**Background**

Car-body plants need a floor-mounted six-axis industrial robot arm to carry spot-welding guns and grippers. It runs from a separate cabinet. The maker, an iron foundry and machine shop, will build 1,500 a year. Its lathes turn up to 300 mm across, and it has no stamping press.

**Goals**

- Payload 235 kg at the tool flange; reach 2.65 m from the first axis to the wrist centre.
- Ranges and top speeds:
  - axis 1: ±170°, 100°/s
  - axis 2: −65° to +85° from upright, 90°/s
  - axis 3: −180° to +70°, 90°/s
  - axis 4: ±300°, 170°/s
  - axis 5: ±130°, 120°/s
  - axis 6: ±360°, 190°/s
- The arm holds its pose when power fails. Each axis can then be freed from a control on the arm.
- No new referencing after a power cut.
- Any motor can be changed on site with the arm standing.
- Works cost under EUR 30,000 without the cabinet.

**Constraints**

- Mass under 1,550 kg, for the plants' handling trucks.
- Base with its cable connections within 1,150 x 800 mm.
- Existing foundations: eight M24 anchors at (±312, ±240) and (±240, ±312) mm from axis 1, and two 30 mm guide sleeves 276 mm behind it and 276 mm to each side.
- Tool flange to ISO 9409-1-160-11-M12.
- Supply at the base: one 32-pole power connector, size 16B, for 400 V drives and 24 V; one M20 signal connector.
- Body-shop air: weld spatter, dust, oil mist and splashes.
- Safety to ISO 10218-1, together with the cabinet.

# The design

**Thirteen kilonewton-metres at the shoulder**

The worst case is the arm stretched out level. I set axis 2 320 mm ahead of axis 1, make the lower arm 1,135 mm long, and run the upper arm 1,182.5 mm forward, 200 mm above the elbow. At the forward end of axis 2 the wrist centre reaches 320 + 1,135 sin 85° + √(1,182.5² + 200²) = 2,650 mm. The flange lies 200 mm further out. About axis 2 the payload makes 235 × 9.81 × 2.53 m = 5.8 kNm. I estimate another 7.2 kNm for the arm itself, so 13 kNm in all.

A 35 Nm servo through a 236:1 reducer at 0.85 efficiency gives 7.0 kNm, so something else must carry nearly half. A counterweight 0.6 m behind the axis would need 6,000 / (9.81 × 0.6) = 1,020 kg, which breaks the mass limit. Twice the drive would cost a second large motor and reducer. I choose springs: two nested coils in a drum that swings behind the shoulder and pulls on a 213 mm crank. They are slackest with the arm upright. Together they have about 77 N/mm, and they go from 17.5 kN to 35 kN over a 227 mm stroke. At 85° they give 35 kN × 0.208 m = 7.3 kNm. Over the whole swing I estimate that the drive keeps 6.25 kNm at most. The wires are 27 and 22 mm thick, and both coils stay 40 mm clear of solid. Each full swing takes them from 420 to 840 MPa; how many swings they last has still to be worked out.

**An elbow that folds right over**

Axis 3 turns through 250°. A parallel linkage with its motor at the shoulder would lock at its dead points before that, so motor 3 rides at the elbow. At −180° the upper arm crosses the lower arm's line 200 mm below the elbow. The lower arm must therefore stand beside the centre plane, and I put it on the right. That twists it, so it is a hollow box with 12 mm walls. Taken as a box of 200 × 300 mm, even the full 13 kNm bends it at only 14 MPa. Its windows and screw holes raise that locally.

About axis 3 the payload makes 235 × 9.81 × 1.40 m = 3.2 kNm, and the upper arm about 1.6. The reducer is rated at 4.9 kNm, so little is left. The arm tube turns in two taper roller bearings 338 mm apart. Beside the front one, where it is 150 mm outside and 124 inside, about 4 kNm bends it at 23 MPa.

The drive of axis 1 lifts no weight; it works against inertia and some friction. With about 3,600 kg m² stretched out, its 12.25 kNm peak gives 3.4 rad/s², and top speed takes half a second.

**Cables through turning joints**

Eight cables must pass axis 1. Looped outside, they would have to follow 340° of travel among welding fixtures, so I take them through the middle. That asks for a hollow reducer with its motor off centre: a 24-tooth pinion drives a hollow 129-tooth gear, and a 35.6:1 reducer follows. Because the motor rides on the turning frame, one comes off that ratio: 34.6 × 129 / 24 = 186:1 in all. The cables hang straight for 529 mm between a bow in the base and a clamp behind the tower. At 170° that is 321° a metre, and the cable I buy takes 360. The arm tube is hollow too: 300° over the 935 mm up to its grommet is 321° a metre. In between, the harness runs inside the lower arm, out of the spatter. At the shoulder, at the elbow and over the arm housing it lies in the open, in a braided sleeve.

The base is 716 mm across its feet, which leaves 42 mm a side within the width limit. The power connector's potted shell is 70 mm deep, so the connector box goes behind.

**Wrist gears of our own**

Axes 1, 2, 3 and 6 get bought cycloidal reducers, because their main bearings also carry the joint. Two more for axes 4 and 5 would be simple, but here the cost aim decides. We cut gears anyway, so these axes get spur trains of 90:1 and 110.6:1, each driven by its own 16 Nm motor. They give 1,324 Nm. The payload asks 235 × 9.81 × 0.2 = 461 Nm, plus the tilting head's own weight.

The last pair of axis 5 carries the highest tooth force. At 1,324 Nm it is 11.8 kN, and module 5 with a 29 mm face gives 11,800 / (29 × 5) × 4.2 = 342 MPa at the root, and twice that at the drive's peak. That calls for case-hardened 16MnCr5. Axis 6 gives 678 Nm, enough to hold a load centre 290 mm off its axis.

**Iron, sheet and gears**

The large pieces are ductile iron, sand cast round cores, with 3 mm of stock on machined faces. Aluminium has less than half the stiffness and costs more a kilogram; welding every boss and oil wall 1,500 times a year costs labour. Where a cast face must clear a moving piece I leave 3 mm, because sand castings wander. The gear covers and wrist cable cover are aluminium from metal moulds, which this volume pays for.

Without a stamping press, box, brackets and clamps are laser cut from 3 mm steel and bent. Gears are hobbed, case hardened and ground. The axis 4 gear, 327.5 mm across, is too large for our lathes, so it is forged and milled. Rod, pins and guides are turned; dampers, grommets and cable blocks are moulded from oil-proof rubber.

**Stopping, holding, remembering**

Each motor has a spring brake that 24 V opens. Behind a cover on the frame, six sunk buttons open the brakes one by one from a key-switched supply of their own. Beside them a board reads the six resolvers and counts turns from a battery when power is off.

Axis 1 ends at a 50 mm pin. The drive's peak puts 12,250 / 0.282 = 43 kN on it about 124 mm below its seat, which is 440 MPa. A crash bends it, and it is changed. Axes 2 and 3 meet rubber dampers backed by iron blocks, and axis 5 has two dampers in its fork. Axes 4 and 6 have no hard stop and rely on the cabinet's limits.

**Putting it together**

Reducer 1 goes on the base, then the large gear, then the frame. Twelve M16 screws hold the frame from above, and twelve from below where the tower and motor 1 cover the ring. Then come reducer 2, motors 1 and 2, the harness, drawn up from the base and clamped to the tower, the lower arm and the balancer, which is closed under a press. Upper arm and wrist are built on the bench. The rest of the cabling, boards, box and oil come last. Each motor's own pinion sits in its hollow shaft and leaves with it. The tightest is motor 6: it must draw back 40 mm and has 55.

**Against the brief**

- Payload: to be tested with its centre at the flange, where axis 3 needs about 4.8 of its 4.9 kNm; missed for tools whose centre stands well ahead of it. With the load's centre 300 mm ahead of the flange it needs about 5.5 kNm, above the reducer's rating; such tools must be lighter until axis 3 has a reducer rated for that moment. Motor 3 already gives 7.0 kNm, but a heavier reducer at the elbow also loads axis 2, whose balance must then be worked out again. The model doesn't have this reducer.
- Reach: met, 2,650 mm.
- Ranges: the joints allow them; to be tested with the harness in. Axis 1 is close: it meets its stop pin less than 1° past its range.
- Speeds: met as top speeds. The motors turn at 3,100, 3,540, 3,540, 2,550, 2,210 and 3,830 rpm, against limits of 4,000, 4,000, 4,000, 3,000, 3,000 and 4,500. They don't give full torque there for long.
- Holding and turn counting: provided, to be tested.
- Release in a power cut: provided, to be tested. The buttons need 24 V, which the cabinet can't give then. So a 24 V battery of 7 Ah, with a 7.5 A fuse of its own, comes with each arm and is kept charged beside it; it isn't drawn yet. With the cabinet's main switch off, its plug takes the place of the cabinet's power plug at the base and feeds only the buttons. Even all six brakes together draw no more than 6 A, so half an hour takes 6 × 0.5 = 3 Ah.
- Motor change: missed for motor 2 if its brake won't open, otherwise to be tested, as for the others. There is room, but the brake leaves with the motor, so the arm must be propped first. For motor 2 a prop isn't enough: at 85°, with no tool on and the upper arm pointing up, the arm weighs down with only 7.2 − 1.6 = 5.6 kNm while the springs lift with 7.3. So axis 2 is pinned upright, where the springs pull straight through its axis. The tool comes off, and the upper arm is set level, out over the side to which the arm leans. At 85° the arm then weighs 7.2 kNm against the springs' 7.3, and a hoist at the elbow brings it upright with brake 2 open. A hardened 14 mm pin, delivered with the arm but not yet among the model's pieces, goes through the frame's lug into the lower arm and holds both ways. The upper arm puts at most 1,600 / 0.236 = 6.8 kN on it. With a lever of 10 mm across the gap that bends it at about 250 MPa; an 8 mm pin, as axes 1 and 3 have for calibration, would see 1,350. If brake 2 stays shut, the arm can't be brought upright. A lock for every other pose has still to be worked out, and the model doesn't have it.
- Mass: met. The design mass is 1,275 kg; my sum by links comes nearer 1,380, against 1,550 allowed.
- Footprint: met for the base and its connectors, 1,009 × 716 mm of 1,150 × 800. The cabinet's plugs and their cable bends must fit in the 141 mm left behind; to be tested.
- Foundation, flange and connectors: met. Eight 30 mm holes lie at (±312, ±240) and (±240, ±312), two for the sleeves at (−276, ±276). The flange has eleven M12 threads and a 12 mm pin hole on a 160 mm circle, round a 100 mm pilot. The box carries one 32-pole 16B and one M20 connector.
- Spatter and splashes: gaskets, shaft seals and connectors cast in resin; to be tested. The cable sleeve is open at the top, so dust and oil can fall into the base, which is open to the connector box; it needs a cover that lets the harness twist.
- ISO 10218-1: to be assessed with the cabinet. Whether the stops of axes 1 to 3 halt the loaded arm from full speed must be calculated first.
- Cost: not shown; castings, bought pieces and labour must be priced against the EUR 30,000 before release. Our own wrist gears, iron castings and one large motor used three times serve it.

Weak spots still open: the dampers go solid under full drive torque, so they must be made larger or stiffer. Two walls that keep oil in are under 2 mm at screw holes, in the rear cover and behind the axis 5 gear; both must be thickened. The heavy places of the castings may hold small voids, so the first ones are sectioned or X-rayed. Some drilled and bent edges need deburring by hand.

design.py (build123d, millimetres) builds the pieces and their assembly, and ends with product, the parts list, where each made piece names the folder of its shop programs. Its other words: bodies: what moves as one, the first standing still; joins: how the copies of a body hold; joints: a tree, each at 0 in the pose drawn; loops: pins that close a linkage; couples: gears, screws, belts and cables; springs: their two ends; cables: drawn only; order: each copy with the way it comes from, and how far; show: about six seconds of the product at work; stands: false if it is held, hung or bolted down; mounted: what a wall, door or bench holds; yearly: how many are made in a year; spec: the ratings, loads, sizes and flows of such a product; drives: what moves each axis; tools: tool points with their payload; tolerances: datums, sizes and fits that matter, by piece. Part 1 of 5:

FILE: design.py
"""Six-axis industrial robot arm: 235 kg payload, 2.65 m reach, spring-balanced shoulder.

Each link is drawn in its own frame, as it stands in the calibration pose: x forward, y to the left, z up.
A casting is its form, less its cored rooms, less its list of cuts.
"""

import math
from collections import namedtuple
from functools import cache

from build123d import *


# ---------------------------------------------------------------- axes

SHOULDER_X, SHOULDER_Z = 320, 780
LOWER_ARM, ELBOW_OFFSET, UPPER_ARM, FLANGE_X = 1135, 200, 1182.5, 200
POSE = {1: 0, 2: -24, 3: 6, 4: 0, 5: 0, 6: 0}  # degrees from the calibration pose
RANGE = {1: (-170, 170), 2: (-65, 85), 3: (-180, 70), 4: (-300, 300), 5: (-130, 130), 6: (-360, 360)}
SPEED = {1: 100, 2: 90, 3: 90, 4: 170, 5: 120, 6: 190}
PAYLOAD = 235
CENTRE, SHOULDER, ELBOW, AXIS_4 = (0, 0), (SHOULDER_X, SHOULDER_Z), (0, LOWER_ARM), (0, ELBOW_OFFSET)

# ---------------------------------------------------------------- shop sizes

STOCK = 3  # on every machined face of a casting
CAST_GAP = 3  # between a face that stays as cast and a piece that must clear it
LEAD = 0.8  # lead-in chamfer
EDGE_BREAK = 0.3  # on cut edges that a hand meets
PLAY, TIGHT = 0.06, 0.04  # off the shaft of a slip fit, onto that of a press fit
BEARING_FIT, LIGHT_FIT = 0.03, 0.012  # interference of a large bearing's rings, and of a small one's
RING_SLIP = 0.02  # H7: the standing rings of the tilt bearings slide into the fork
PINION_FIT, COVER_FIT, SHRINK_FIT = 0.025, 0.04, 0.09  # of a pinion in a motor's shaft; of a ring in aluminium, still tight at 100 C; of the axis 4 gear, which then holds 4 kNm, and of the secondary gear
HOLD_DOWN_D = 9  # holes by which a casting is screwed to the table
SHEET, BEND_R, GASKET, SQUEEZED = 3, 3, 1, 0.8  # a gasket is drawn free, in the gap that its screws squeeze it to
PITCH = {3: 0.5, 4: 0.7, 5: 0.8, 6: 1, 8: 1.25, 10: 1.5, 12: 1.75, 16: 2, 20: 2.5}
CLEARANCE = {3: 3.4, 4: 4.5, 6: 6.6, 8: 9, 10: 11, 12: 13.5, 16: 17.5}
HEAD = {3: (5.5, 2.5), 4: (7, 3), 6: (10, 5), 8: (13, 6), 10: (16, 8), 12: (18, 10), 16: (24, 14)}  # ISO 4762: head, key
DOWEL_D, DOWEL_L, DOWEL_FIT = 8, 20, 0.015  # m6
DOWEL_SLIP_D, DOWEL_POSITION = 8.06, 0.04  # dowels that locate a piece slide into it, and the holes of both pieces keep to this zone
CLOCKING_D = 8.6  # the hole for a dowel that only clocks a piece which a pilot centres
SYNC_D, MARK_D = 8, 3  # at zero a pin passes two reamed holes on axes 1 to 3, and two marks stand in line on axes 4 to 6
PLUG_D, PLUG_PITCH, PLUG_L, PLUG_COLLAR = 20, 1.5, 14, 25  # DIN 908
STOPPER_D, STOPPER_PITCH, STOPPER_L = 10, 1, 8  # DIN 906
CLINCH, CLINCH_SHANK = {4: (5.4, 7.9, 2), 6: (8.75, 11, 4.1)}, 2.2  # self-clinching nuts: hole, body, height
CORD, GROOVE_DEPTH, GROOVE_WIDTH = 3, 2.3, 4.2  # O-rings, squeezed by 22 per cent

# A side ("+Z", "-Y") is the way a face looks. Heights are coordinates along that axis, places are the other two in order.
Cut = namedtuple("Cut", "kind side top floor d at inner pitch", defaults=([CENTRE], 0, 0))
Screws = namedtuple("Screws", "side seat face at d length lock", defaults=[""])  # heads bear at seat, the thread begins at face
Dowels = namedtuple("Dowels", "side face at")
Plugs = namedtuple("Plugs", "side face floor at")
Stoppers = namedtuple("Stoppers", "side face floor at")  # taper plugs that close hold-down holes in the wall of an oil room
Gear = namedtuple("Gear", "module teeth shift")
Race = namedtuple("Race", "bore od width")  # a bearing, bush, seal or lock nut
Rollers = namedtuple("Rollers", "bore od width track rib")  # an NJ bearing, with the two outer diameters of its inner ring
Key = namedtuple("Key", "width height length depth")
Motor = namedtuple("Motor", "square length flange pilot pcd screw shaft reach socket pin torque stator gap stack")
Spring = namedtuple("Spring", "outer wire coils free")
Reducer = namedtuple("Reducer", "od flange spigot back out output motor ratio")


def polar(radius, angle, about=CENTRE):
    return about[0] + radius * math.cos(math.radians(angle)), about[1] + radius * math.sin(math.radians(angle))


def circle_of(count, pcd, start=0, about=CENTRE):
    return [polar(pcd / 2, start + 360 * k / count, about) for k in range(count)]


def groups_of(count, step, pcd, middles, about=CENTRE):
    return [polar(pcd / 2, middle + step * (k - (count - 1) / 2), about) for middle in middles for k in range(count)]


def grid(us, vs):
    return [(u, v) for u in us for v in vs]


def both(places):
    """The places, and their mirror images across the first axis."""
    return [(u, v * way) for u, v in places for way in ((1, -1) if round(v) else (1,))]


def centres(a, b):
    return a.module * (a.teeth + b.teeth) / 2


# ---------------------------------------------------------------- motors, reducers and gears

LARGE = Motor(square=180, length=262, flange=20, pilot=130, pcd=208, screw=12, shaft=38, reach=30, socket=22, pin=6, torque=35, stator=160, gap=108, stack=120)  # its stall torque asks 16 kPa of the air gap
MEDIUM = Motor(square=125, length=236, flange=14, pilot=100, pcd=145, screw=8, shaft=32, reach=28, socket=20, pin=5, torque=16, stator=112, gap=76, stack=110)
SMALL = Motor(square=110, length=205, flange=14, pilot=80, pcd=128, screw=8, shaft=22, reach=22, socket=12, pin=4, torque=7, stator=92, gap=56, stack=73)
END_WINDING = 16  # the room at each end of a stator's stack
TWIST_SOCKET, TWIST_PLUG_D, TWIST_PLUG_L = 60, 28, 112  # motor 6 has one socket, on axis 5; its plug reaches out through the trunnion
PILOT_L, SOCKET_L, PIN_IN = 10, 26, 7  # a motor's pilot, the bore in its shaft, the cross pin from the shaft's end
GEARBOX_2 = Reducer(od=410, flange=28, spigot=350, back=100, out=78, output=310, motor=157, ratio=236)
GEARBOX_3 = Reducer(od=330, flange=26, spigot=276, back=72, out=56, output=256, motor=125, ratio=236)
GEARBOX_6 = Reducer(od=194, flange=20, spigot=156, back=20, out=60, output=140, motor=62, ratio=121)
SPIGOT_L, REGISTER = 16, 5  # how far a reducer's case and its output enter their seats
# The flanks are ground after hardening, in sets, to the measured centres of their housing
BACKLASH = 0.012  # off each tooth: 0.6 minutes of arc of play on axis 4, and 1.1 on axis 5
PINION_1, CENTRE_GEAR = Gear(2, 24, 0), Gear(2, 129, 0)
MOTOR_PINION, FIRST_WHEEL = Gear(1.5, 13, 0.4), Gear(1.5, 108, -0.4)  # axes 4 and 5
PINION_4, WHEEL_4 = Gear(2.5, 12, 0.5), Gear(2.5, 130, -0.5)
SECOND_PINION, SECOND_WHEEL = Gear(3, 16, 0.3), Gear(3, 71, -0.3)
THIRD_PINION, WHEEL_5 = Gear(5, 15, 0.4), Gear(5, 45, -0.4)
SECOND_SEAT, SECOND_KEY = 60, Key(8, 7, 16, 4)  # the shrink fit drives, the key only backs it
SHAFT_BEARING, WHEEL_SEAT, WHEEL_KEY = Rollers(20, 47, 14, 26.5, 29.7), 25, Key(8, 7, 22, 4)  # NJ204, DIN 6885
FIRST_WIDTH, FIRST_HUB = 18, 28
END_FLOAT = 0.3  # behind a shaft's bearing in its cover

# ---------------------------------------------------------------- base

BASE_R, BASE_UNDER, BASE_EAVE, BASE_TOP, BASE_CEILING, BASE_WALL = 350, 22, 130, 200, 170, 14
BASE_FRONT, BASE_HALF, BASE_REAR, BASE_LENGTH, FOOT_TOP = 377, 358, -385, 1009, 52
FOOT = [(250, 170, 5), (BASE_FRONT, 205, 20), (BASE_FRONT, 332, 12), (350, BASE_HALF, 12), (185, BASE_HALF, 20), (120, 290, 5)]
FLOOR_HOLE, FLOOR_HOLES, LIFTING_HOLES = 30, [(312, 240), (240, 312)], [(345, 320), (300, 320)]  # for M24; M16 for fork pockets
RIB, RIB_WIDTH, RIB_STEP = [(225, 135, 2), (328, 135, 2), (300, 198, 6), (225, 198, 2)], 34, 15
RIB_ANGLES = [way * (20 + RIB_STEP * k) for way in (1, -1) for k in range(9)]
STOP_R, STOP_TOP = 282, 262
GUIDE_HOLE, GUIDE_HOLES = 30, both([(-276, 276)])  # H7, for the guide sleeves that locate the base on its foundation
SYNC_1, SYNC_TAB = (0, 276), (-268, -253)
DRAIN, DRAIN_FACE, DRAIN_D, DRAIN_THREAD, DRAIN_L = (12, 188), 275, 8, 14, 12
BASE_CLAMP = (-231, 0)  # takes the harness's twist off the connectors
BOX_REAR, BOX_HALF, BOX_KNEE, BOX_NECK, BOX_LOW, BOX_FLANGE = -590, 280, -445, 218, BASE_UNDER, 28
BOX_MIDDLE = (BOX_LOW + BASE_TOP) / 2
BOX_ROWS = (BOX_MIDDLE - 60, BOX_MIDDLE + 60)
BLANK_PLATE, BLANK_PLATES_Y = (176, 156), (156, -28)
CONNECTOR_PLATE, CONNECTOR_PLATE_Y = (122, 156), -185
POWER_INLET, SIGNAL_INLET = (-165, BOX_MIDDLE), (-215, BOX_MIDDLE - 32)
INLET_CUTOUT, INLET_FLANGE, SIGNAL_D = (36, 82), (43, 114), 20  # size 16B housing; M20 socket
INLET_SHELL = 70  # contacts and splices are cast in resin here, so that nothing in the box is live
GEARBOX_1_OD, GEARBOX_1_SPIGOT, GEARBOX_1_TOP, GEARBOX_1_OUTPUT, GEARBOX_1_RATIO = 456, 380, 252, 410, 35.6
GEARBOX_1_BODY, CASE_1_RINGS = 352, (DRAIN[1] - 7, DRAIN[1] + 7)  # an O-ring lies on each side of the drain port

# ---------------------------------------------------------------- frame

FRAME_SKIRT, FRAME_FACE, FRAME_FLOOR, FRAME_DECK, FRAME_R = 255, 290, 348, 392, 240
CHAMBER_R, CHAMBER_TOP, CENTRE_GEAR_Z, CENTRE_GEAR_WIDTH = 138, 333, 298, 22
SLEEVE_OD, SLEEVE_BORE, SLEEVE_FLANGE, SLEEVE_LOW = 96, 86, 134, 176
MOTOR_1_ANGLE, MOTOR_1_Z = 142, 410
MOTOR_1 = polar(centres(PINION_1, CENTRE_GEAR), MOTOR_1_ANGLE)
FILLER_ROOT = 166  # the oil filler's boss runs on into motor 1's turret
NECK_BEARING, NECK_BEARING_Z = Race(35, 72, 17), 334  # N207, close above the pinion's teeth
TOWER_FACE, TOWER_LEFT, TOWER_R = -72, 110, 212
MOTOR_2_Y = TOWER_FACE + GEARBOX_2.motor
TOWER = [(72, 335, 5), (210, 335, 5), (214, 378, 5), (312, 418, 60), (470, 625, 100), (470, 800, 5), (112, 800, 5), (95, 560, 300)]
TOWER_WINDOW = [(116, 385, 15), (200, 400, 30), (305, 450, 30), (378, 552, 16), (232, 578, 200), (128, 660, 10)]
TRAY_SIDE = [(-243, 297, 5), (-30, 297, 60), (314, 412, 10), (314, 440, 5), (40, 356, 80), (-50, 356, 20), (-92, FRAME_DECK + STOCK, 3), (-330, FRAME_DECK + STOCK, 3)]
TRAY_PLAN = [(-335, -100, 10), (-335, -278, 20), (-20, -278, 120), (170, -215, 150), (308, -95, 30), (308, -40, 5), (-220, -40, 5)]
BAY = [(128, 391, 20), (240, 391, 30), (374, 448, 25), (374, 515, 60), (338, 655, 25), (150, 655, 25), (124, 505, 60)]
BAY_FACE, BAY_FLOOR, BAY_PORT, BAY_PORT_D = 188, 66, (190, 515), 90
BAY_RIM, GROMMET_T = BAY_FACE - SQUEEZED, 3
RESOLVER_WAYS, LINK_WAY, BRAKE_WAY = [(8 * k - 20, 18) for k in range(6)], (10, -15), (-12, -22)  # where the cables pass the grommet
SHOULDER_LUGS, SYNC_2_LUG = (162, -38), (-40, -114)
BAY_BOSS_X, BAY_BOSSES, BUTTRESS_BOSS = 113, [(162, 523), (162, 414)], (-10, 428)  # for a dress pack
BRACKET_PAD, BRACKET_X, BRACKET_Y, BRACKET_CLAMP_Z = 376, 85, -268, 505
HANGER_Y, HANGER_Z, HANG_LOW = 16, 670, 130  # the harness hangs straight through the sleeve, from a clamp between motor 1 and the balancer down to its bow in the base
HANGER_PAD, HANGER_LEG, HANGER_FOOT, HANGER_WIDTH = 98, -42, -66, 44  # the bracket that holds this clamp off the tower's back
STOP_PIN_D, STOP_PIN_SEAT, STOP_PIN_LOW, STOP_PIN_IN, RETAINER_Z = 50, 364, 218, 55, 38  # 440 MPa at the drive's peak torque; a crash bends it, and it is changed

# ---------------------------------------------------------------- balancer, along x from its trunnions

TRUNNION, BALANCER_Y, CRANK = (-349, 638), -190, 213
BALANCER_R, BALANCER_WALL, BALANCER_REAR, BALANCER_SEAT, BALANCER_FRONT = 167, 10, -135, 338, 368
BALANCER_BOSS, END_COVER, END_COVER_PILOT, ROD_D, PISTON_D, PISTON_T = 188, 24, 320, 60, 292, 16
CRADLE_IN, CRADLE_OUT, CRADLE_EAR, CRADLE_FOOT, SADDLE_R = BALANCER_BOSS + CAST_GAP, 250, 65, 26, 194
CRADLE_LOW = FRAME_DECK - TRUNNION[1]
TRUNNION_BUSH, TRUNNION_SEAT, TRUNNION_CAP = Race(50, 55, 25), 60, Race(0, 90, 8)
PIN_FACE, PIN_FLANGE, NIPPLE_D, NIPPLE_PITCH, NIPPLE_L = 224, 6, 10, 1, 5.5  # under its cap each pin has a screwed flange and a DIN 71412 grease nipple
ROD_BUSH, ROD_SEAL, ROD_GUIDE_D, ROD_GUIDE_T, ROD_GUIDE_PILOT = Race(ROD_D, 70, 40), Race(ROD_D, 75, 8), 205, 20, 90
ROD_THREAD, ROD_PITCH, ROD_STUD, ROD_L = 30, 1.5, 34, 518
EAR_BEARING, EAR_R, EAR_WIDTH, EAR_NECK, EAR_NUT = Race(35, 72, 28), 46, 36, 80, Race(ROD_THREAD, 45, 7)  # BS2-2207-2RS, KM6
EAR_SHAFT_D, EAR_LUG_IN, EAR_LUG_OUT = 45, -222, -282
ROD_COLLAR, SEAT_T, RIDGE, RIDGE_PLAY = Race(0, 78, 12), 6, 14, 0.75  # at each end a ridge between the two springs centres both
PISTON_STEP, SEAT_RECESS = 8, 12  # the outer spring is let into the piston, the inner one into the front wall
# The springs run the drum's whole length, are too stout to buckle, and stay 40 mm clear of solid. They pull 17.5 kN upright and 35 kN at 85 degrees, at 420 and 840 MPa.
OUTER_SPRING, INNER_SPRING = Spring(304, 27, 5.5, 705), Spring(238, 22, 7.25, 698)

# ---------------------------------------------------------------- lower arm, from axis 2

ARM_WALL, ARM_INNER, ARM_WIDE, ARM_CREASE, ARM_REAR_CREASE, ARM_OUTER = 12, -195, -248, -305, -345, -420
ARM_OUTLINE = [(0, 0, 186), (-160, 205, 398), (772, 900, -600), (0, LOWER_ARM, 156), (-728, 820, -600), (-495, 350, -400)]
ARM_OUTER_FLAT = [(0, 0, 166), (-224, 160, 400), (518, 890, -400), (0, LOWER_ARM, 140), (-265, 790, -250), (-180, 370, -200)]
ARM_BEVEL = [(0, 0, 179), (-182, 189, 398), (684, 897, -531), (0, LOWER_ARM, 150), (-726, 820, -603), (-493, 350, -403)]
ARM_INNER_FLAT = [(0, 0, 152), (-135, 225, 360), (758, 900, -600), (0, LOWER_ARM, 144), (-680, 760, -600), (-260, 370, -255)]
ARM_SLOPES = [(17, 270, -23), (-10, 870, 14)]  # the outer face falls to each hub: lean of the crease, its height, angle
SHOULDER_FACE = TOWER_FACE - GEARBOX_2.out
SHOULDER_FLOOR, SHOULDER_RECESS, SHOULDER_HUB = -186, 158, 166
HOUSING_FACE = -200
ELBOW_FACE = HOUSING_FACE - GEARBOX_3.out
ELBOW_FLOOR, ELBOW_RECESS, ELBOW_RELIEF = -286, 133, 242
ARM_WINDOWS, ARM_BOSSES = [(58, 470), (30, 715)], [(125, 550), (-10, 550), (138, 400), (8, 400), (-52, 205)]
ARM_PADS, PAD_PITCH = [(35, 268, 73), (122, 242, 73), (2, 890, 100), (88, 906, 100)], 30  # x, z, angle
ARM_CLAMPS = [(50, 450), (48, 725)]  # two more pads, behind which the harness is clamped
ARM_STUD = (118, 620)
DAMPER = (48, 40, 48)  # along the blow, across it, high
SHOULDER_STOP, SHOULDER_DAMPER_R, SHOULDER_DAMPER_Y = 72, 236, -168
ELBOW_STOP, ELBOW_DAMPER_R, ELBOW_DAMPER_Y = -88, 196, -252
SYNC_DEPTH = 16  # in the block between each pair of dampers
LOCK_D, LOCK_DEPTH = 14, 30  # axis 2 has a thicker pin, which also holds the arm upright while motor 2 is changed
DAMPER_SPREAD, DAMPER_SLEEVE = 13, {8: Race(8.2, 10, 8), 6: Race(6.2, 8, 8)}  # a damper's screw clamps through a steel sleeve

# ---------------------------------------------------------------- arm housing and tube, from axis 3

BARREL_R, BARREL_FRONT, CASE_FRONT, CASE_FACE, COVER_REAR = 122, 235, -135, -205, -283
GEAR_CASE = [(*AXIS_4, 186), (298, 108, 50), (298, 222, 50)]
TRAIN_4_ANGLE = -12.5
SHAFT_4 = polar(centres(PINION_4, WHEEL_4), TRAIN_4_ANGLE, AXIS_4)
MOTOR_4 = polar(centres(MOTOR_PINION, FIRST_WHEEL), TRAIN_4_ANGLE, SHAFT_4)
MOTOR_3_Y = HOUSING_FACE + GEARBOX_3.motor
ELBOW_LUGS, HOUSING_PAD, CLAMP_PAD, SIDE_PAD = (9, 65), 345, 326, 128
FRONT_BEARING, FRONT_BEARING_X = Race(150, 210, 38), 175  # 32930
REAR_BEARING, REAR_BEARING_X = Race(130, 180, 32), -160  # 32926
FRONT_SEAL, REAR_SEAL, TUBE_NUT = Race(180, 215, 16), Race(110, 130, 12), Race(120, 155, 20)  # KM24
WHEEL_4_BORE, WHEEL_4_HUB, WHEEL_4_WIDTH, WHEEL_4_X, TUBE_KEY = 125, 56, 40, -208, Key(20, 12, 50, 7.5)  # the shrink fit drives, the key only clocks the gear
TUBE_SPACER = Race(130.2, 142, 18)  # ground to the length that preloads the bearings, so that the nut can be drawn tight
NOSE_BEARING, NOSE_BEARING_X = Race(15, 23, 16), -232  # NK 15/16, on the far end of the motor's pinion
PINION_BEARING = Rollers(17, 40, 16, 22.1, 25)  # NJ2203, at the front of the pinion shaft: its inner ring passes the large gear's teeth
SHAFT_4_FRONT, SHAFT_4_REAR = -165, -238  # the shoulders at its two bearings
TUBE_REAR, TUBE_R, TUBE_NECK_R, TUBE_STEP, TUBE_FLANGE, TUBE_FRONT, TUBE_BORE = -280, 92, 85, 500, 640, 665, 86
WRIST_FLANGE_R, WRIST_PILOT, GROMMET_RIM = 117, 170, 5
CLAMP_IN, CLAMP_HIGH, CLAMP_WIDTH, CLAMP_PITCH = 50, 50, 22, 84
ARM_CLAMP_Y, CLAMP_BAR_T = -390, 12  # two clamps hold the harness inside the lower arm

# ---------------------------------------------------------------- cables: diameters, and places in the bundle in steps

CABLE_STEP, POWER_D, RESOLVER_D, LINK_D, GRIP = 14, {1: 14, 2: 14, 3: 14, 4: 9, 5: 9, 6: 9}, 7, 8, 0.5  # a clamp squeezes its rubber by GRIP on each side
POWER_LAY = {3: (1, -1), 4: (1, 0), 5: (0, -1), 6: (-1, -1)}
BASE_LAY = {**POWER_LAY, 1: (1, 1), 2: (1, -1), 3: (-1, 1)}  # through axis 1; the cables of motors 1 and 2 lie on the left, where they branch off
RESOLVER_LAY, LINK_LAY, BRAKE_LAY = {3: (1, 1), 4: (0, 1), 5: (-1, 1), 6: (-1, 0)}, (-1, 0), (0, 0)
WRIST_LAY = {5: 1.2, 6: 0.36}  # in the wrist they lie in one row, power above and resolver below

# ---------------------------------------------------------------- wrist, from its centre

WRIST_REAR = TUBE_FRONT - UPPER_ARM
FORK_HALF, THROAT, GEAR_FACE, CABLE_FACE, GEAR_COVER_OUT, CABLE_COVER_OUT = 103, -232, -160, 143, -207, 184
WRIST_ROWS = [(-503, -116, 116, 116, 114), (-470, -121, 128, 119, 100), (-425, -132, 138, 123, 84), (-290, -136, 138, 131, 72), (-215, -130, 130, 120, 55)]  # x, right, left, half height, corner
WRIST_ROOM = [(-488, 76, 76, 74), (-474, 94, 105, 80), (-425, 95, 112, 58), (-298, 95, 119, 42), (THROAT - 18, 90, 50, 20)]  # x, half width, half height, corner
GEAR_CHEEK, CABLE_CHEEK = [(0, 0, 142), (-125, 0, 142), (-372, 0, 97), (-125, 0, 142)], [(8, 0, 109), (-378, 0, 109)]
THIRD_SHAFT = (-centres(THIRD_PINION, WHEEL_5), 0)
SECOND_SHAFT = (THIRD_SHAFT[0] - centres(SECOND_PINION, SECOND_WHEEL), 0)
MOTOR_5, MOTOR_5_Y = (SECOND_SHAFT[0] - centres(MOTOR_PINION, FIRST_WHEEL), 0), -100
TILT_BEARING, TILT_BEARING_Y, TILT_SEAL, TILT_REGISTER = Race(90, 125, 18), 118, Race(85, 110, 12), 80  # 71918
TILT_SHIM = Race(90.2, 110, 1)  # DIN 988; its thickness is picked to preload the two bearings
SHAFT_5_IN, SHAFT_5_STEP, SHAFT_5_OUT = -134, -167, -187  # shoulder, step between two gears, shoulder
COVER_CIRCLES = [SECOND_SHAFT, (-153, 0)]  # bosses on the gear cover, over the two shafts
TILT_HALF, TILT_IN, TILT_SEAT, TILT_CHEEK, TRUNNION_BORE = 96, 62, 92, 58, 42
PLUG_SEAL = Race(TWIST_PLUG_D, TRUNNION_BORE, 7)  # DIN 3760; it shuts the hollow trunnion round motor 6's plug, lip outward
DISC_D, DISC_T, DISC_PILOT, DISC_RECESS, DISC_PCD, DISC_THREAD = 200, 23, 100, 8, 160, 18  # ISO 9409-1-160-11-M12
TILT_FACE = FLANGE_X - DISC_T - GEARBOX_6.out
MOTOR_6_X = TILT_FACE - GEARBOX_6.motor

# ---------------------------------------------------------------- boards, behind the frame's cover

BOARD_T, STANDOFF_L = 1.6, 16
BOARD_Y = BAY_FACE - STANDOFF_L
MEASURING_BOARD, MEASURING_BOARD_AT = (130, 76), (246, 593)
BRAKE_BOARD, BRAKE_BOARD_AT = (60, 132), (192, 481)
BUTTON_STEP, BUTTON_D, BUTTON_L = 18, 10, STANDOFF_L + SHEET - 0.2
BUTTONS = [(BRAKE_BOARD_AT[0], BRAKE_BOARD_AT[1] + BUTTON_STEP * (2.5 - k)) for k in range(6)]
BATTERY, BATTERY_AT, BATTERY_LID, BUTTON_GUARD = (32, 54, 62), (305, 492), (46, 70), (76, 146)
VENT = (212, 598)

# ---------------------------------------------------------------- screws, dowels and oil plugs


def plate_holes(size, at, edge):
    return grid((at[0] - size[0] / 2 + edge, at[0] + size[0] / 2 - edge), (at[1] - size[1] / 2 + edge, at[1] + size[1] / 2 - edge))


CASE_1_SCREWS = Screws("-Z", BASE_CEILING + 2, BASE_TOP, circle_of(24, 410, 7.5), 12, 50)
BOTTOM_SCREWS = Screws("-Z", BASE_UNDER - SHEET, BASE_UNDER, circle_of(4, 652, 45), 6, 12)
BOX_SIDE_SCREWS = Screws("-X", BASE_REAR - SHEET, BASE_REAR, grid((BOX_NECK - 22, 22 - BOX_NECK), BOX_ROWS), 6, 12)
BOX_PANEL_SCREWS = Screws("-X", BOX_REAR, BOX_REAR + SHEET, grid((BOX_HALF - 19, 19 - BOX_HALF), BOX_ROWS), 6, 12)
BOX_LID_SCREWS = Screws("+Z", BASE_TOP + SHEET, BASE_TOP, both([(BOX_REAR + 20, 230), (BASE_REAR + 14, 115)]), 6, 12)
BOX_FLOOR_SCREWS = Screws("-Z", BOX_LOW - SHEET, BOX_LOW, both([(BOX_REAR + 20, 230), (BOX_REAR + 20, 0), (BASE_REAR + 14, 115), (BASE_REAR + 14, 0)]), 6, 12)
PLATE_SCREWS = Screws("-X", BOX_REAR - SHEET, BOX_REAR, [p for size, y in [(BLANK_PLATE, y) for y in BLANK_PLATES_Y] + [(CONNECTOR_PLATE, CONNECTOR_PLATE_Y)] for p in plate_holes(size, (y, BOX_MIDDLE), 10)], 6, 12)
INLET_SCREWS = Screws("-X", BOX_REAR - SHEET - 5, BOX_REAR - SHEET, plate_holes(INLET_FLANGE, POWER_INLET, 5.5), 4, 10)
EARTH_SCREW = Screws("-X", BASE_REAR - 1, BASE_REAR, [(-168, BOX_MIDDLE)], 6, 12)
BASE_CLAMP_SCREWS = Screws("-Z", BASE_CEILING - SHEET, BASE_CEILING, circle_of(2, CLAMP_PITCH, 90, BASE_CLAMP), 6, 12)
FRAME_SCREWS = Screws("+Z", FRAME_FLOOR - 2, FRAME_FACE, [polar(170, 58), polar(170, 104), *groups_of(6, 9, 340, [263]), *groups_of(4, 9, 340, [199])], 16, 80)
TOWER_SCREWS = Screws("-Z", SLEEVE_LOW + 20, FRAME_FACE, groups_of(9, 13, 310, [-8]) + groups_of(1, 0, 310, [78, 118, 168]), 16, 120)  # from below, where tower and motor cover the ring
CENTRE_GEAR_SCREWS = Screws("+Z", CENTRE_GEAR_Z + 12, CENTRE_GEAR_Z, circle_of(6, 134), 8, 25)
SLEEVE_SCREWS = Screws("+Z", FRAME_FLOOR + 2, FRAME_FLOOR - 2, circle_of(3, 116, 80), 6, 12)
MOTOR_1_SCREWS = Screws("+Z", MOTOR_1_Z + LARGE.flange, MOTOR_1_Z, circle_of(4, LARGE.pcd, 0, MOTOR_1), 12, 35)
MOTOR_2_SCREWS = Screws("+Y", MOTOR_2_Y + LARGE.flange, MOTOR_2_Y, circle_of(4, LARGE.pcd, 45, SHOULDER), 12, 35)
CASE_2_SCREWS = Screws("-Y", TOWER_FACE - GEARBOX_2.flange, TOWER_FACE, circle_of(32, 384, 0, SHOULDER), 12, 50)
BAY_SCREWS = Screws("+Y", BAY_FACE + SHEET, BAY_RIM, [(141, 404), (361, 456), (327, 642), (161, 642), (135, 505)], 6, 12)
BRACKET_SCREWS = Screws("+Z", BRACKET_PAD + SHEET, BRACKET_PAD, [(BRACKET_X - 27, BRACKET_Y + 18), (BRACKET_X - 27, BRACKET_Y + 42)], 6, 12)
BRACKET_CLAMP_SCREWS = Screws("+X", BRACKET_X + SHEET, BRACKET_X, circle_of(2, CLAMP_PITCH, 0, (BRACKET_Y, BRACKET_CLAMP_Z)), 6, 12)
LOCKED = " with thread lock"  # the harness twists these screws to and fro
HANGER_SCREWS = Screws("-X", HANGER_PAD - SHEET, HANGER_PAD, circle_of(2, HANGER_WIDTH - 20, 90, (HANGER_FOOT + 9, HANGER_Z)), 6, 12, LOCKED)
HANGER_CLAMP_SCREWS = Screws("-X", CLAMP_HIGH / 2 - SHEET, CLAMP_HIGH / 2, circle_of(2, CLAMP_PITCH, 0, (HANGER_Y, HANGER_Z)), 6, 12, LOCKED)
BATTERY_SCREWS = Screws("+Y", BAY_FACE + 2 * SHEET + GASKET, BAY_FACE + SHEET, circle_of(2, 50, 0, BATTERY_AT), 4, 10)
GUARD_SCREWS = Screws("+Y", BAY_FACE + 2 * SHEET + SQUEEZED, BAY_FACE, plate_holes(BRAKE_BOARD, BRAKE_BOARD_AT, 6) + circle_of(2, BRAKE_BOARD[0] - 12, 0, BRAKE_BOARD_AT), 3, 12)
POST_SCREWS = Screws("+Y", BAY_FACE + SHEET, BAY_FACE, plate_holes(MEASURING_BOARD, MEASURING_BOARD_AT, 6), 3, 8)
BOARD_SCREWS = Screws("-Y", BOARD_Y - BOARD_T, BOARD_Y, GUARD_SCREWS.at + POST_SCREWS.at, 3, 8)
CRADLE_SCREWS = Screws("+Z", FRAME_DECK + CRADLE_FOOT - 2, FRAME_DECK, grid((-296, -122), (BALANCER_Y - 55, BALANCER_Y + 55)), 16, 45)
PIN_SCREWS = [Screws(side, way * (PIN_FACE + PIN_FLANGE), way * PIN_FACE, circle_of(4, 74, 45), 6, 16) for side, way in (("-Y", -1), ("+Y", 1))]
END_COVER_SCREWS = Screws("-X", BALANCER_REAR - END_COVER, BALANCER_REAR, groups_of(3, 20, 352, [110, 230, 350]), 12, 45)
END_CAP_SCREWS = Screws("-X", BALANCER_REAR - END_COVER - 6, BALANCER_REAR - END_COVER, circle_of(4, 164), 8, 20)
ROD_GUIDE_SCREWS = Screws("+X", BALANCER_FRONT + ROD_GUIDE_T - 4, BALANCER_FRONT, circle_of(4, 164, 45), 8, 30)
SHOULDER_SCREWS = Screws("-Y", SHOULDER_FLOOR + 2, SHOULDER_FACE, groups_of(3, 12, 270, [81, 261]) + groups_of(2, 12, 270, [40, 220]) + groups_of(6, 12, 270, [-25, 155]), 16, 60)
ELBOW_SCREWS = Screws("-Y", ELBOW_FLOOR + 2, ELBOW_FACE, groups_of(5, 16, 220, [30, 150, 270], ELBOW) + groups_of(3, 20, 164, [30, 150, 270], ELBOW), 12, 50)
SHOULDER_DAMPER_SCREWS = Screws("+Y", SHOULDER_DAMPER_Y + 8, SHOULDER_DAMPER_Y, groups_of(2, 2 * DAMPER_SPREAD, 2 * SHOULDER_DAMPER_R, [SHOULDER_STOP]), 8, 20)
ELBOW_DAMPER_SCREWS = Screws("+Y", ELBOW_DAMPER_Y + 8, ELBOW_DAMPER_Y, groups_of(2, 2 * DAMPER_SPREAD, 2 * ELBOW_DAMPER_R, [ELBOW_STOP], ELBOW), 8, 20)
BAR_SCREWS = [Screws("-Y", ARM_OUTER + 6, ARM_CLAMP_Y, circle_of(2, PAD_PITCH, 0, at), 8, 35) for at in ARM_CLAMPS]
ARM_CLAMP_SCREWS = [Screws("+Y", ARM_CLAMP_Y + CLAMP_BAR_T + SHEET, ARM_CLAMP_Y + CLAMP_BAR_T, circle_of(2, CLAMP_PITCH, 0, at), 6, 12) for at in ARM_CLAMPS]
CASE_3_SCREWS = Screws("-Y", HOUSING_FACE - GEARBOX_3.flange, HOUSING_FACE, circle_of(24, 304), 12, 45)
MOTOR_3_SCREWS = Screws("+Y", MOTOR_3_Y + LARGE.flange, MOTOR_3_Y, circle_of(4, LARGE.pcd, 45), 12, 35)
MOTOR_4_SCREWS = Screws("+X", CASE_FRONT + MEDIUM.flange, CASE_FRONT, circle_of(4, MEDIUM.pcd, 45, MOTOR_4), 8, 25)
REAR_COVER_SCREWS = Screws("-X", CASE_FACE - 35, CASE_FACE, groups_of(7, 32, 352, [178], AXIS_4) + [(115, 342), (208, 303), (300, 264), (338, 200), (338, 125), (270, 63), (150, 45)], 8, 50)
MOUTH_SCREWS = Screws("-X", COVER_REAR - 7, COVER_REAR, circle_of(3, 204, 0, AXIS_4), 8, 20)
WRIST_SCREWS = Screws("-X", TUBE_FLANGE, TUBE_FRONT, groups_of(3, 16, 206, [45, 135, 225, 315]), 12, 45)
MOTOR_5_SCREWS = Screws("+Y", MOTOR_5_Y + MEDIUM.flange, MOTOR_5_Y, circle_of(4, MEDIUM.pcd, 45, MOTOR_5), 8, 25)
GEAR_COVER_SCREWS = Screws("-Y", GEAR_FACE - 13, GEAR_FACE, both([*(polar(130, a) for a in (0, 25, 50, 75)), (-20, 130), (-72, 130), (-127, 130), (-220, 115), (-285, 103), (-350, 90), *(polar(85, a, (-372, 0)) for a in (125, 153, 180))]), 8, 25)
CABLE_COVER_SCREWS = Screws("+Y", CABLE_FACE + 13, CABLE_FACE, both([polar(98, 45, (8, 0)), (-90, 98), (-280, 98), polar(98, 135, (-378, 0))]), 8, 25)
BLANKING_SCREWS = Screws("-Y", GEAR_COVER_OUT - 1, GEAR_COVER_OUT - 1, both([(-103, 39)]), 6, 12)  # they keep the threads for a calibration tool clean
WHEEL_5_SCREWS = Screws("-Y", -149, -TILT_SEAT, circle_of(9, 62), 12, 75)  # at 72 kN each their friction holds 3 kNm
TRUNNION_SCREWS = Screws("+Y", 144, TILT_SEAT, circle_of(6, 62, 30), 8, 65)
WRIST_DAMPER_SCREWS = Screws("+X", THROAT + 8, THROAT, grid((-22, 22), (-24, 24)), 6, 16)
MOTOR_6_SCREWS = Screws("-X", MOTOR_6_X - SMALL.flange, MOTOR_6_X, circle_of(4, SMALL.pcd, 45), 8, 25)
CASE_6_SCREWS = Screws("+X", TILT_FACE + GEARBOX_6.flange, TILT_FACE, circle_of(16, 177, 11.25), 8, 35)
DISC_SCREWS = Screws("+X", FLANGE_X - 16.5, FLANGE_X - DISC_T, circle_of(14, 82), 8, 20)  # at 31 kN each their friction holds 2.7 kNm

FRAME_DOWEL = Dowels("+Z", FRAME_FACE, [polar(170, 0)])
CRADLE_DOWELS = Dowels("+Z", FRAME_DECK, [(-296, BALANCER_Y), (-122, BALANCER_Y - 15)])
SHOULDER_DOWEL = Dowels("-Y", SHOULDER_FACE, [polar(135, 108)])
ELBOW_DOWEL = Dowels("-Y", ELBOW_FACE, [polar(110, 90, ELBOW)])
REAR_COVER_DOWELS = Dowels("-X", CASE_FACE, [(160, 321), (210, 56)])
WRIST_DOWEL = Dowels("+X", TUBE_FRONT, [(0, 103)])
GEAR_COVER_DOWELS = Dowels("-Y", GEAR_FACE, [(-46, -128), (-318, 96)])
WHEEL_5_DOWELS = Dowels("-Y", -TILT_SEAT, circle_of(3, 32, 20))
DISC_DOWEL = Dowels("+X", FLANGE_X - DISC_T, [(0, 60)])

AXIS_1_PLUGS = Plugs("+Y", FRAME_R + 2, 90, [(-18, 316)])  # shows the level
AXIS_1_FILLER = Plugs("+Y", 234, 140, [(-85, 378)])
AXIS_2_PLUGS = Plugs("+Y", MOTOR_2_Y, 40, [polar(120, 104, SHOULDER), polar(120, 60, SHOULDER), polar(122, 294, SHOULDER)])
AXIS_3_PLUGS = Plugs("+Y", MOTOR_3_Y, -118, [polar(112, 270), polar(112, 0)])
AXIS_4_PLUGS = Plugs("-X", COVER_REAR, COVER_REAR + 26, [(268, 228), (-50, 85)])
AXIS_5_PLUGS = Plugs("-Y", GEAR_COVER_OUT + 4, SHAFT_5_OUT + 1, [(-208, 35), (-50, -85)])
AXIS_6_PLUGS = Plugs("+Z", 98, 60, [(84, 0)])
AXIS_4_STOPPERS = Stoppers("-X", -152, CASE_FRONT + 2, [(140, 280), (140, 100), (270, 225)])
AXIS_5_STOPPERS = Stoppers("-Y", -117, MOTOR_5_Y + STOCK + 1, groups_of(2, 130, 136, [0], MOTOR_5))
AXIS_6_STOPPERS = Stoppers("+X", 73, MOTOR_6_X - STOCK - 1, circle_of(4, 108))

# ---------------------------------------------------------------- sketches and features

AXES = {"X": ((0, 1, 0), (0, 0, 1), (1, 0, 0)), "Y": ((1, 0, 0), (0, 0, 1), (0, 1, 0)), "Z": ((1, 0, 0), (0, 1, 0), (0, 0, 1))}
CUT, KEEP = Mode.SUBTRACT, Mode.INTERSECT
DRILL_POINT = math.tan(math.radians(31)) / 2  # of a 118 degree drill, in diameters


def point(side, height, at=CENTRE):
    u, v, w = map(Vector, AXES[side[-1]])
    return u * at[0] + v * at[1] + w * height


def sign(side):
    return -1 if side[0] == "-" else 1


def opposite(side):
    return "+-"[side[0] == "+"] + side[1]


def seat(side, height, at=CENTRE, angle=0):
    """A place on a face, with z pointing out of it and x at that angle."""
    return Location(Plane(point(side, height, at), point(side, 0, polar(1, angle)), point(side, sign(side))))


def corners(points):
    """The corner circles of a polygon (u, v, radius), given anticlockwise; a hollow corner's radius is negative."""
    circles = []
    for before, (u, v, r), after in zip(points[-1:] + points[:-1], points, points[1:] + points[:1]):
        come, go = math.atan2(v - before[1], u - before[0]), math.atan2(after[1] - v, after[0] - u)
        turn = math.remainder(go - come, math.tau)
        r = math.copysign(r, turn)
        circles.append((*polar(r / math.cos(turn / 2), math.degrees(come + turn / 2) + 90, (u, v)), r))
    return circles


def oblong(u0, u1, v0, v1, r):
    return corners([(u0, v0, r), (u1, v0, r), (u1, v1, r), (u0, v1, r)])


def panel(size, r, at=CENTRE):
    return oblong(at[0] - size[0] / 2, at[0] + size[0] / 2, at[1] - size[1] / 2, at[1] + size[1] / 2, r)


def oval(at, span, r, angle=0):
    return [(*polar(span / 2, angle + way, at), r) for way in (0, 180)]


def swung(circles, angle, about=CENTRE):
    """An outline turned about its origin, and moved to a place."""
    return [(*polar(math.hypot(u, v), math.degrees(math.atan2(v, u)) + angle, about), r) for u, v, r in circles]


def outline(side, height, circles, inset=0):
    """The sketch that a belt round these circles (u, v, radius) encloses, moved in by inset."""
    if len(circles) == 1:
        return Face(Wire.make_circle(circles[0][2] - inset, Plane(seat(side, height, circles[0][:2]))))
    normals = [math.degrees(math.atan2(b[1] - a[1], b[0] - a[0]) - math.acos((a[2] - b[2]) / math.dist(a[:2], b[:2]))) for a, b in zip(circles, circles[1:] + circles[:1])]
    arcs = []
    for (*at, r), come, go in zip(circles, normals[-1:] + normals[:-1], normals):
        sweep = (go - come) % 360 if r > 0 else -((come - go) % 360)
        radius = max(r - inset, min(r, 2)) if r > 0 else min(r - inset, -1)
        at = polar((r - inset - radius) / (math.cos(math.radians(sweep / 2)) or 1), come + sweep / 2, at)
        arcs.append([point(side, height, polar(radius, come + sweep * k, at)) for k in (0, 0.5, 1)])
    return Face(Wire([edge for a, b in zip(arcs, arcs[1:] + arcs[:1]) for edge in (Edge.make_three_point_arc(*a), Edge.make_line(a[2], b[0]))]))


def pad(side, circles, start, end, mode=Mode.ADD):
    """Extrudes an outline between two heights."""
    extrude(outline(side, start, circles), abs(end - start), dir=point(side, math.copysign(1, end - start)), mode=mode)


def drafted(side, circles, *levels, edge=(0, 0)):
    """A body through one outline at several (height, inset), with the edges of its two ends rounded."""
    with BuildPart(mode=Mode.PRIVATE) as body:
        loft([outline(side, height, circles, inset) for height, inset in levels], ruled=True)
        for radius, (height, _) in zip(edge, (levels[0], levels[-1])):
            if radius:
                fillet(edges_at(body.part, side, height), radius)
    return body.part


def edges_at(part, side, height):
    return [e for e in part.edges() if all(abs((e @ t).dot(point(side, 1)) - height) < 1e-4 for t in (0, 0.4, 1))]


def sharp(part):
    """The edges at which two faces meet at an angle."""
    faces = {}
    for face in part.faces():
        for edge in face.edges():
            faces.setdefault(edge, []).append(face)
    return [edge for edge, pair in faces.items() if len(pair) == 2 and pair[0].normal_at(edge @ 0.5).get_angle(pair[1].normal_at(edge @ 0.5)) > 8]


def turned(side, points, at=CENTRE):
    """A body of revolution from (radius, height) corners; a third number rounds that corner."""
    spots = [point(side, p[1], polar(p[0], 53, at)) for p in points]
    section = Face(Wire.make_polygon(spots))
    for p, spot in zip(points, spots):
        if len(p) > 2:
            section = section.fillet_2d(p[2], [section.vertices().sort_by_distance(spot)[0]])
    return Solid.revolve(section, 360, Axis(point(side, 0, at), point(side, 1)))


def rod(side, d, start, end, at=CENTRE):
    return turned(side, [(0, start), (d / 2, start), (d / 2, end), (0, end)], at)


def half_section(points):
    """The sketch of a turned piece from (radius, z) corners; a third number chamfers that corner."""
    spots, line = [Vector(p[0], 0, p[1]) for p in points], []
    for p, before, spot, after in zip(points, spots[-1:] + spots[:-1], spots, spots[1:] + spots[:1]):
        line += [spot + (other - spot).normalized() * p[2] for other in (before, after)] if len(p) > 2 else [spot]
    return Face(Wire.make_polygon(line))


def groove(radius, z, depth=GROOVE_DEPTH, width=GROOVE_WIDTH):
    """A groove in a spigot, as corners of a half section, rising."""
    return [(radius, z - width / 2), (radius - depth, z - width / 2), (radius - depth, z + width / 2), (radius, z + width / 2)]


def flat(side, height, box, rise=STOCK + 1):
    """A milled face: all that stands on it inside the box (u0, u1, v0, v1) comes off."""
    return Cut("flat", side, height + sign(side) * rise, height, 0, box)


def spot(side, height, d, at, rise=STOCK + 1):
    return Cut("spot" if d <= 50 else "pocket", side, height + sign(side) * rise, height, d, at)


def bore(side, top, depth, d, *at):
    """A seat that fits, with its lead-in."""
    return Cut("bore", side, top, top - sign(side) * depth, d, list(at or [CENTRE]))

def tap(side, top, depth, d, at, pitch=0):
    return Cut("tap", side, top, top - sign(side) * depth, d, at, pitch=pitch or PITCH[d])


def tapped(screws):
    return tap(screws.side, screws.face, screws.length - abs(screws.seat - screws.face) + 2 * PITCH[screws.d], screws.d, screws.at)


def through(screws, floor, *picks):
    """Tap holes that go right through, so that they can hold the casting on the table."""
    return Cut("drill", screws.side, screws.face, floor, round(screws.d - PITCH[screws.d], 1), [screws.at[k] for k in picks] or screws.at)


def clear(screws, past=STOCK + 3):
    return Cut("drill", screws.side, screws.seat, screws.face - sign(screws.side) * past, CLEARANCE[screws.d], screws.at)


def sunk(screws, rise=STOCK + 1, room=3):
    """Clearance holes with a machined seat for each head."""
    return [spot(screws.side, screws.seat, HEAD[screws.d][0] + room, screws.at, rise), clear(screws)]


def reamed(dowels, mate=False):
    side = opposite(dowels.side) if mate else dowels.side
    return Cut("ream", side, dowels.face, dowels.face - sign(side) * (DOWEL_L / 2 + mate), DOWEL_SLIP_D if mate else DOWEL_D, dowels.at)


def clocked(dowel):
    return reamed(dowel, True)._replace(kind="drill", d=CLOCKING_D)


def sync_hole(side, top, depth, at, d=SYNC_D):
    return Cut("ream", side, top, top - sign(side) * depth, d, [at])


def mark(side, face, *at):
    return Cut("drill", side, face + sign(side), face - 1.5 * sign(side), MARK_D, list(at))


def ports(plugs, rise=STOCK + 1):
    wall = abs(plugs.face - plugs.floor)
    return [spot(plugs.side, plugs.face, PLUG_COLLAR + 5, plugs.at, rise), Cut("drill", plugs.side, plugs.face, plugs.floor, PLUG_D - PLUG_PITCH, plugs.at),
            tap(plugs.side, plugs.face, (wall if wall < 2 * PLUG_L else PLUG_L) + 3, PLUG_D, plugs.at, PLUG_PITCH)]


def stopped(stoppers):
    """Hold-down holes, and the threads for the plugs that close them."""
    return [Cut("drill", *stoppers[:3], HOLD_DOWN_D, stoppers.at), tap(stoppers.side, stoppers.face, STOPPER_L + 2, STOPPER_D, stoppers.at, STOPPER_PITCH)]


def keyseat(side, key, shaft, at, angle=0):
    return Cut("keyseat", side, shaft / 2 + 0.5, shaft / 2 - key.depth, key.width, circle_of(2, key.length - key.width, angle, at))


def moved(pattern, du=0, dv=0, **changes):
    """The same pattern as another piece sees it."""
    return pattern._replace(at=[(u + du, v + dv) for u, v in pattern.at], **changes)


def pilot_hole(cut):
    """Diameter and depth of the drill that goes before a tap or a reamer."""
    depth = abs(cut.top - cut.floor)
    return (round(cut.d - cut.pitch, 1), depth + 2 * cut.pitch) if cut.kind == "tap" else (round(cut.d - 0.2, 1), depth + 1)


def chips(cut):
    """What one cut takes away."""
    if cut.kind in ("flat", "keyseat"):
        circles = oblong(*cut.at, 11) if cut.kind == "flat" else [(*at, cut.d / 2) for at in cut.at]
        return [Solid.extrude(outline(cut.side, cut.floor, circles), point(cut.side, cut.top - cut.floor))]
    r, depth = cut.d / 2, abs(cut.top - cut.floor)
    if cut.kind in ("tap", "ream"):
        d, deep = pilot_hole(cut)
        line = [(0, 0), (r, 0), *([(r, -depth), (d / 2, -depth), (d / 2, -deep)] if cut.kind == "tap" else [(r, -deep)]), (0, -deep - d * DRILL_POINT * (d <= 25))]
    elif cut.kind == "bore":
        line = [(0, 0), (r + LEAD, 0), (r, -LEAD), (r, -depth), (0, -depth)]
    else:
        line = [(cut.inner / 2, 0), (r, 0), (r, -depth), (cut.inner / 2, -depth - cut.d * DRILL_POINT * (cut.kind == "drill"))]
    tool = turned("Z", line)
    return [seat(cut.side, cut.top, at) * tool for at in cut.at]


def machine(cuts):
    """Faces, bores, drills and taps the piece that is being built."""
    for cut in cuts:
        add(chips(cut), mode=CUT, clean=False)


def casting(form, rooms, cuts=()):
    with BuildPart() as piece:
        add(form)
        for room in rooms:
            add(room, mode=CUT)
        machine(cuts)
    return piece.part


# ---------------------------------------------------------------- base


def four(places):
    return [(u * way, v) for u, v in both(places) for way in (1, -1)]


@cache
def base_form():
    with BuildPart() as foot:
        add(drafted("Y", corners([(300, 30, 2), (398, 30, 2), (392, 96, 20), (332, 134, 8), (300, 134, 2)]), (-117, 0), (117, 0), edge=(6, 6)).rotate(Axis.Z, 45))
        add(drafted("Z", swung(oblong(352, 460, -78, 78, 22), 45), (FOOT_TOP - 4, 0), (140, -3)), mode=CUT)
        add(drafted("Z", corners(FOOT), (BASE_UNDER, 6), (140, 10)), mode=KEEP)
        add(drafted("Z", corners(FOOT), (BASE_UNDER, 0), (FOOT_TOP, 1), edge=(0, 5)))
        add(drafted("Z", [(*at, 42) for at in FLOOR_HOLES], (-STOCK, 2), (BASE_UNDER, 0)))
    rib = drafted("Y", corners(RIB), (-RIB_WIDTH / 2, 0), (RIB_WIDTH / 2, 0), edge=(1.5, 1.5)) & drafted("Z", oblong(200, 360, -RIB_WIDTH / 2, RIB_WIDTH / 2, 2), (130, 0.5), (205, 4))
    with BuildPart() as form:
        add(turned("Z", [(0, BASE_UNDER), (BASE_R, BASE_UNDER), (BASE_R - 3, BASE_EAVE, 12), (240, 194), (238, BASE_TOP + STOCK), (0, BASE_TOP + STOCK)]))
        add([foot.part, foot.part.mirror(Plane.XZ), foot.part.mirror(Plane.YZ), foot.part.rotate(Axis.Z, 180)])
        add([rib.rotate(Axis.Z, angle) for angle in RIB_ANGLES])
        add(drafted("Y", corners([(225, 120, 2), (346, 120, 2), (300, 197, 8), (225, 197, 2)]), (-12, 0), (12, 0), edge=(1.5, 1.5)))  # nose rib
        add(drafted("Z", oblong(BASE_REAR + 6, -262, -BOX_NECK + 2, BOX_NECK - 2, 10), (BASE_UNDER, 0), (146, 2), edge=(0, 4)))  # cable tunnel
        loft([outline("Z", z, oblong(BASE_REAR, -350 - draft, draft - BOX_NECK, BOX_NECK - draft, 4)) for z, draft in ((BASE_UNDER, 0), (BASE_TOP + STOCK, 4))])  # the box's flange
        add(drafted("Z", oblong(-322, -248, -26, 26, 10), (135, 0), (STOP_TOP, 3), edge=(0, 5)))  # axis 1 stop
        add(drafted("Z", oblong(*SYNC_TAB, -14, 14, 3), (STOP_TOP - 12, 0), (SYNC_1[1] + 12, 1)))
        add(drafted("Z", oblong(-368, -300, -34, 34, 8), (140, 0), (BASE_TOP - 1, 2)))  # pad for a dress pack
        add(turned("Z", [(0, 150), (15, 150), (13, 210, 3), (0, 210)], (STOP_R - 8, 0)))  # boss on the nose rib
        add(drafted("Z", oblong(DRAIN[0] - 14, DRAIN[0] + 14, 228, DRAIN_FACE + 1, 4), (150, 0), (BASE_TOP - 1, 1.3)))
    return form.part


@cache
def base_rooms():
    inside = BASE_R - BASE_WALL
    with BuildPart() as room:
        add(turned("Z", [(0, BASE_UNDER - 1), (inside, BASE_UNDER - 1), (inside - 3, BASE_EAVE - 8, 10), (252, BASE_CEILING, 10), (GEARBOX_1_SPIGOT / 2 - STOCK, BASE_CEILING), (GEARBOX_1_SPIGOT / 2 - STOCK - 1, BASE_TOP + 10), (0, BASE_TOP + 10)]))
        add([rod("Z", 28, 0, BASE_CEILING, at) for at in BOTTOM_SCREWS.at], mode=CUT)
        pad("X", oblong(-150, 150, 40, 128, 20), BASE_REAR - 15, -250)
        for way in (1, -1):
            pad("Z", panel((96, 56), 12, (-318, way * 172)), BASE_UNDER - 1, 126)
    return [room.part]


BASE_HOLD = tap("+Z", FOOT_TOP, 35, 16, four(LIFTING_HOLES))
BASE_CUTS = [
    flat("-Z", 0, (-400, 400, -400, 400)), *sunk(CASE_1_SCREWS), tapped(BOTTOM_SCREWS), tapped(BOX_FLOOR_SCREWS._replace(at=BOX_FLOOR_SCREWS.at[3:])),
    spot("+Z", BASE_TOP, 484, [CENTRE]), bore("+Z", BASE_TOP, 34, GEARBOX_1_SPIGOT), flat("+Z", BASE_TOP, (-410, -335, -240, 240)),
    tapped(BOX_LID_SCREWS._replace(at=BOX_LID_SCREWS.at[2:])),
    spot("+Z", FOOT_TOP - 2, 46, four(FLOOR_HOLES)), Cut("drill", "+Z", FOOT_TOP - 2, -0.5, FLOOR_HOLE, four(FLOOR_HOLES)), BASE_HOLD,
    bore("+Z", FOOT_TOP, FOOT_TOP + 0.5, GUIDE_HOLE, *GUIDE_HOLES), tapped(BOX_SIDE_SCREWS), tapped(EARTH_SCREW), tapped(BASE_CLAMP_SCREWS), tap("+Z", BASE_TOP - 1, 16, 10, both([(-338, 18)])),
    sync_hole("-X", SYNC_TAB[0], SYNC_DEPTH, SYNC_1), Cut("drill", "+Y", DRAIN_FACE + 1, GEARBOX_1_SPIGOT / 2 - 2, DRAIN_D, [DRAIN]), tap("+Y", DRAIN_FACE + 1, DRAIN_L + 3, DRAIN_THREAD, [DRAIN], PLUG_PITCH),
]


def make_base():
    return casting(base_form(), base_rooms(), BASE_CUTS)


# ---------------------------------------------------------------- frame


def motor_outline(motor, grow=0):
    """A square with its corners cut back for the screws."""
    half, short = motor.square / 2 + grow, motor.pcd / 2 * math.sqrt(2) - motor.square / 2 - HEAD[motor.screw][0] + grow / 2
    return corners([(u, v, 4) for u, v in [(half, -short), (half, short), (short, half), (-short, half), (-half, short), (-half, -short), (-short, -half), (short, -half)]])


def blind(screws, wall):
    """Bosses on the inside of a wall, which keep its tapped holes out of the oil."""
    r, way = screws.d + 1, sign(screws.side)
    return [turned(screws.side, [(0, wall + way), (r + 1, wall + way), (r, wall - 6 * way), (0, wall - 6 * way)], at) for at in screws.at]


def stop_lug(radius, reach, angle, about):
    """A pointed lug that stands straight out, for a damper to meet."""
    return swung(corners([(radius - 40, -80, 4), (reach + 8, 0, 14), (radius - 40, 80, 4)]), angle, about)
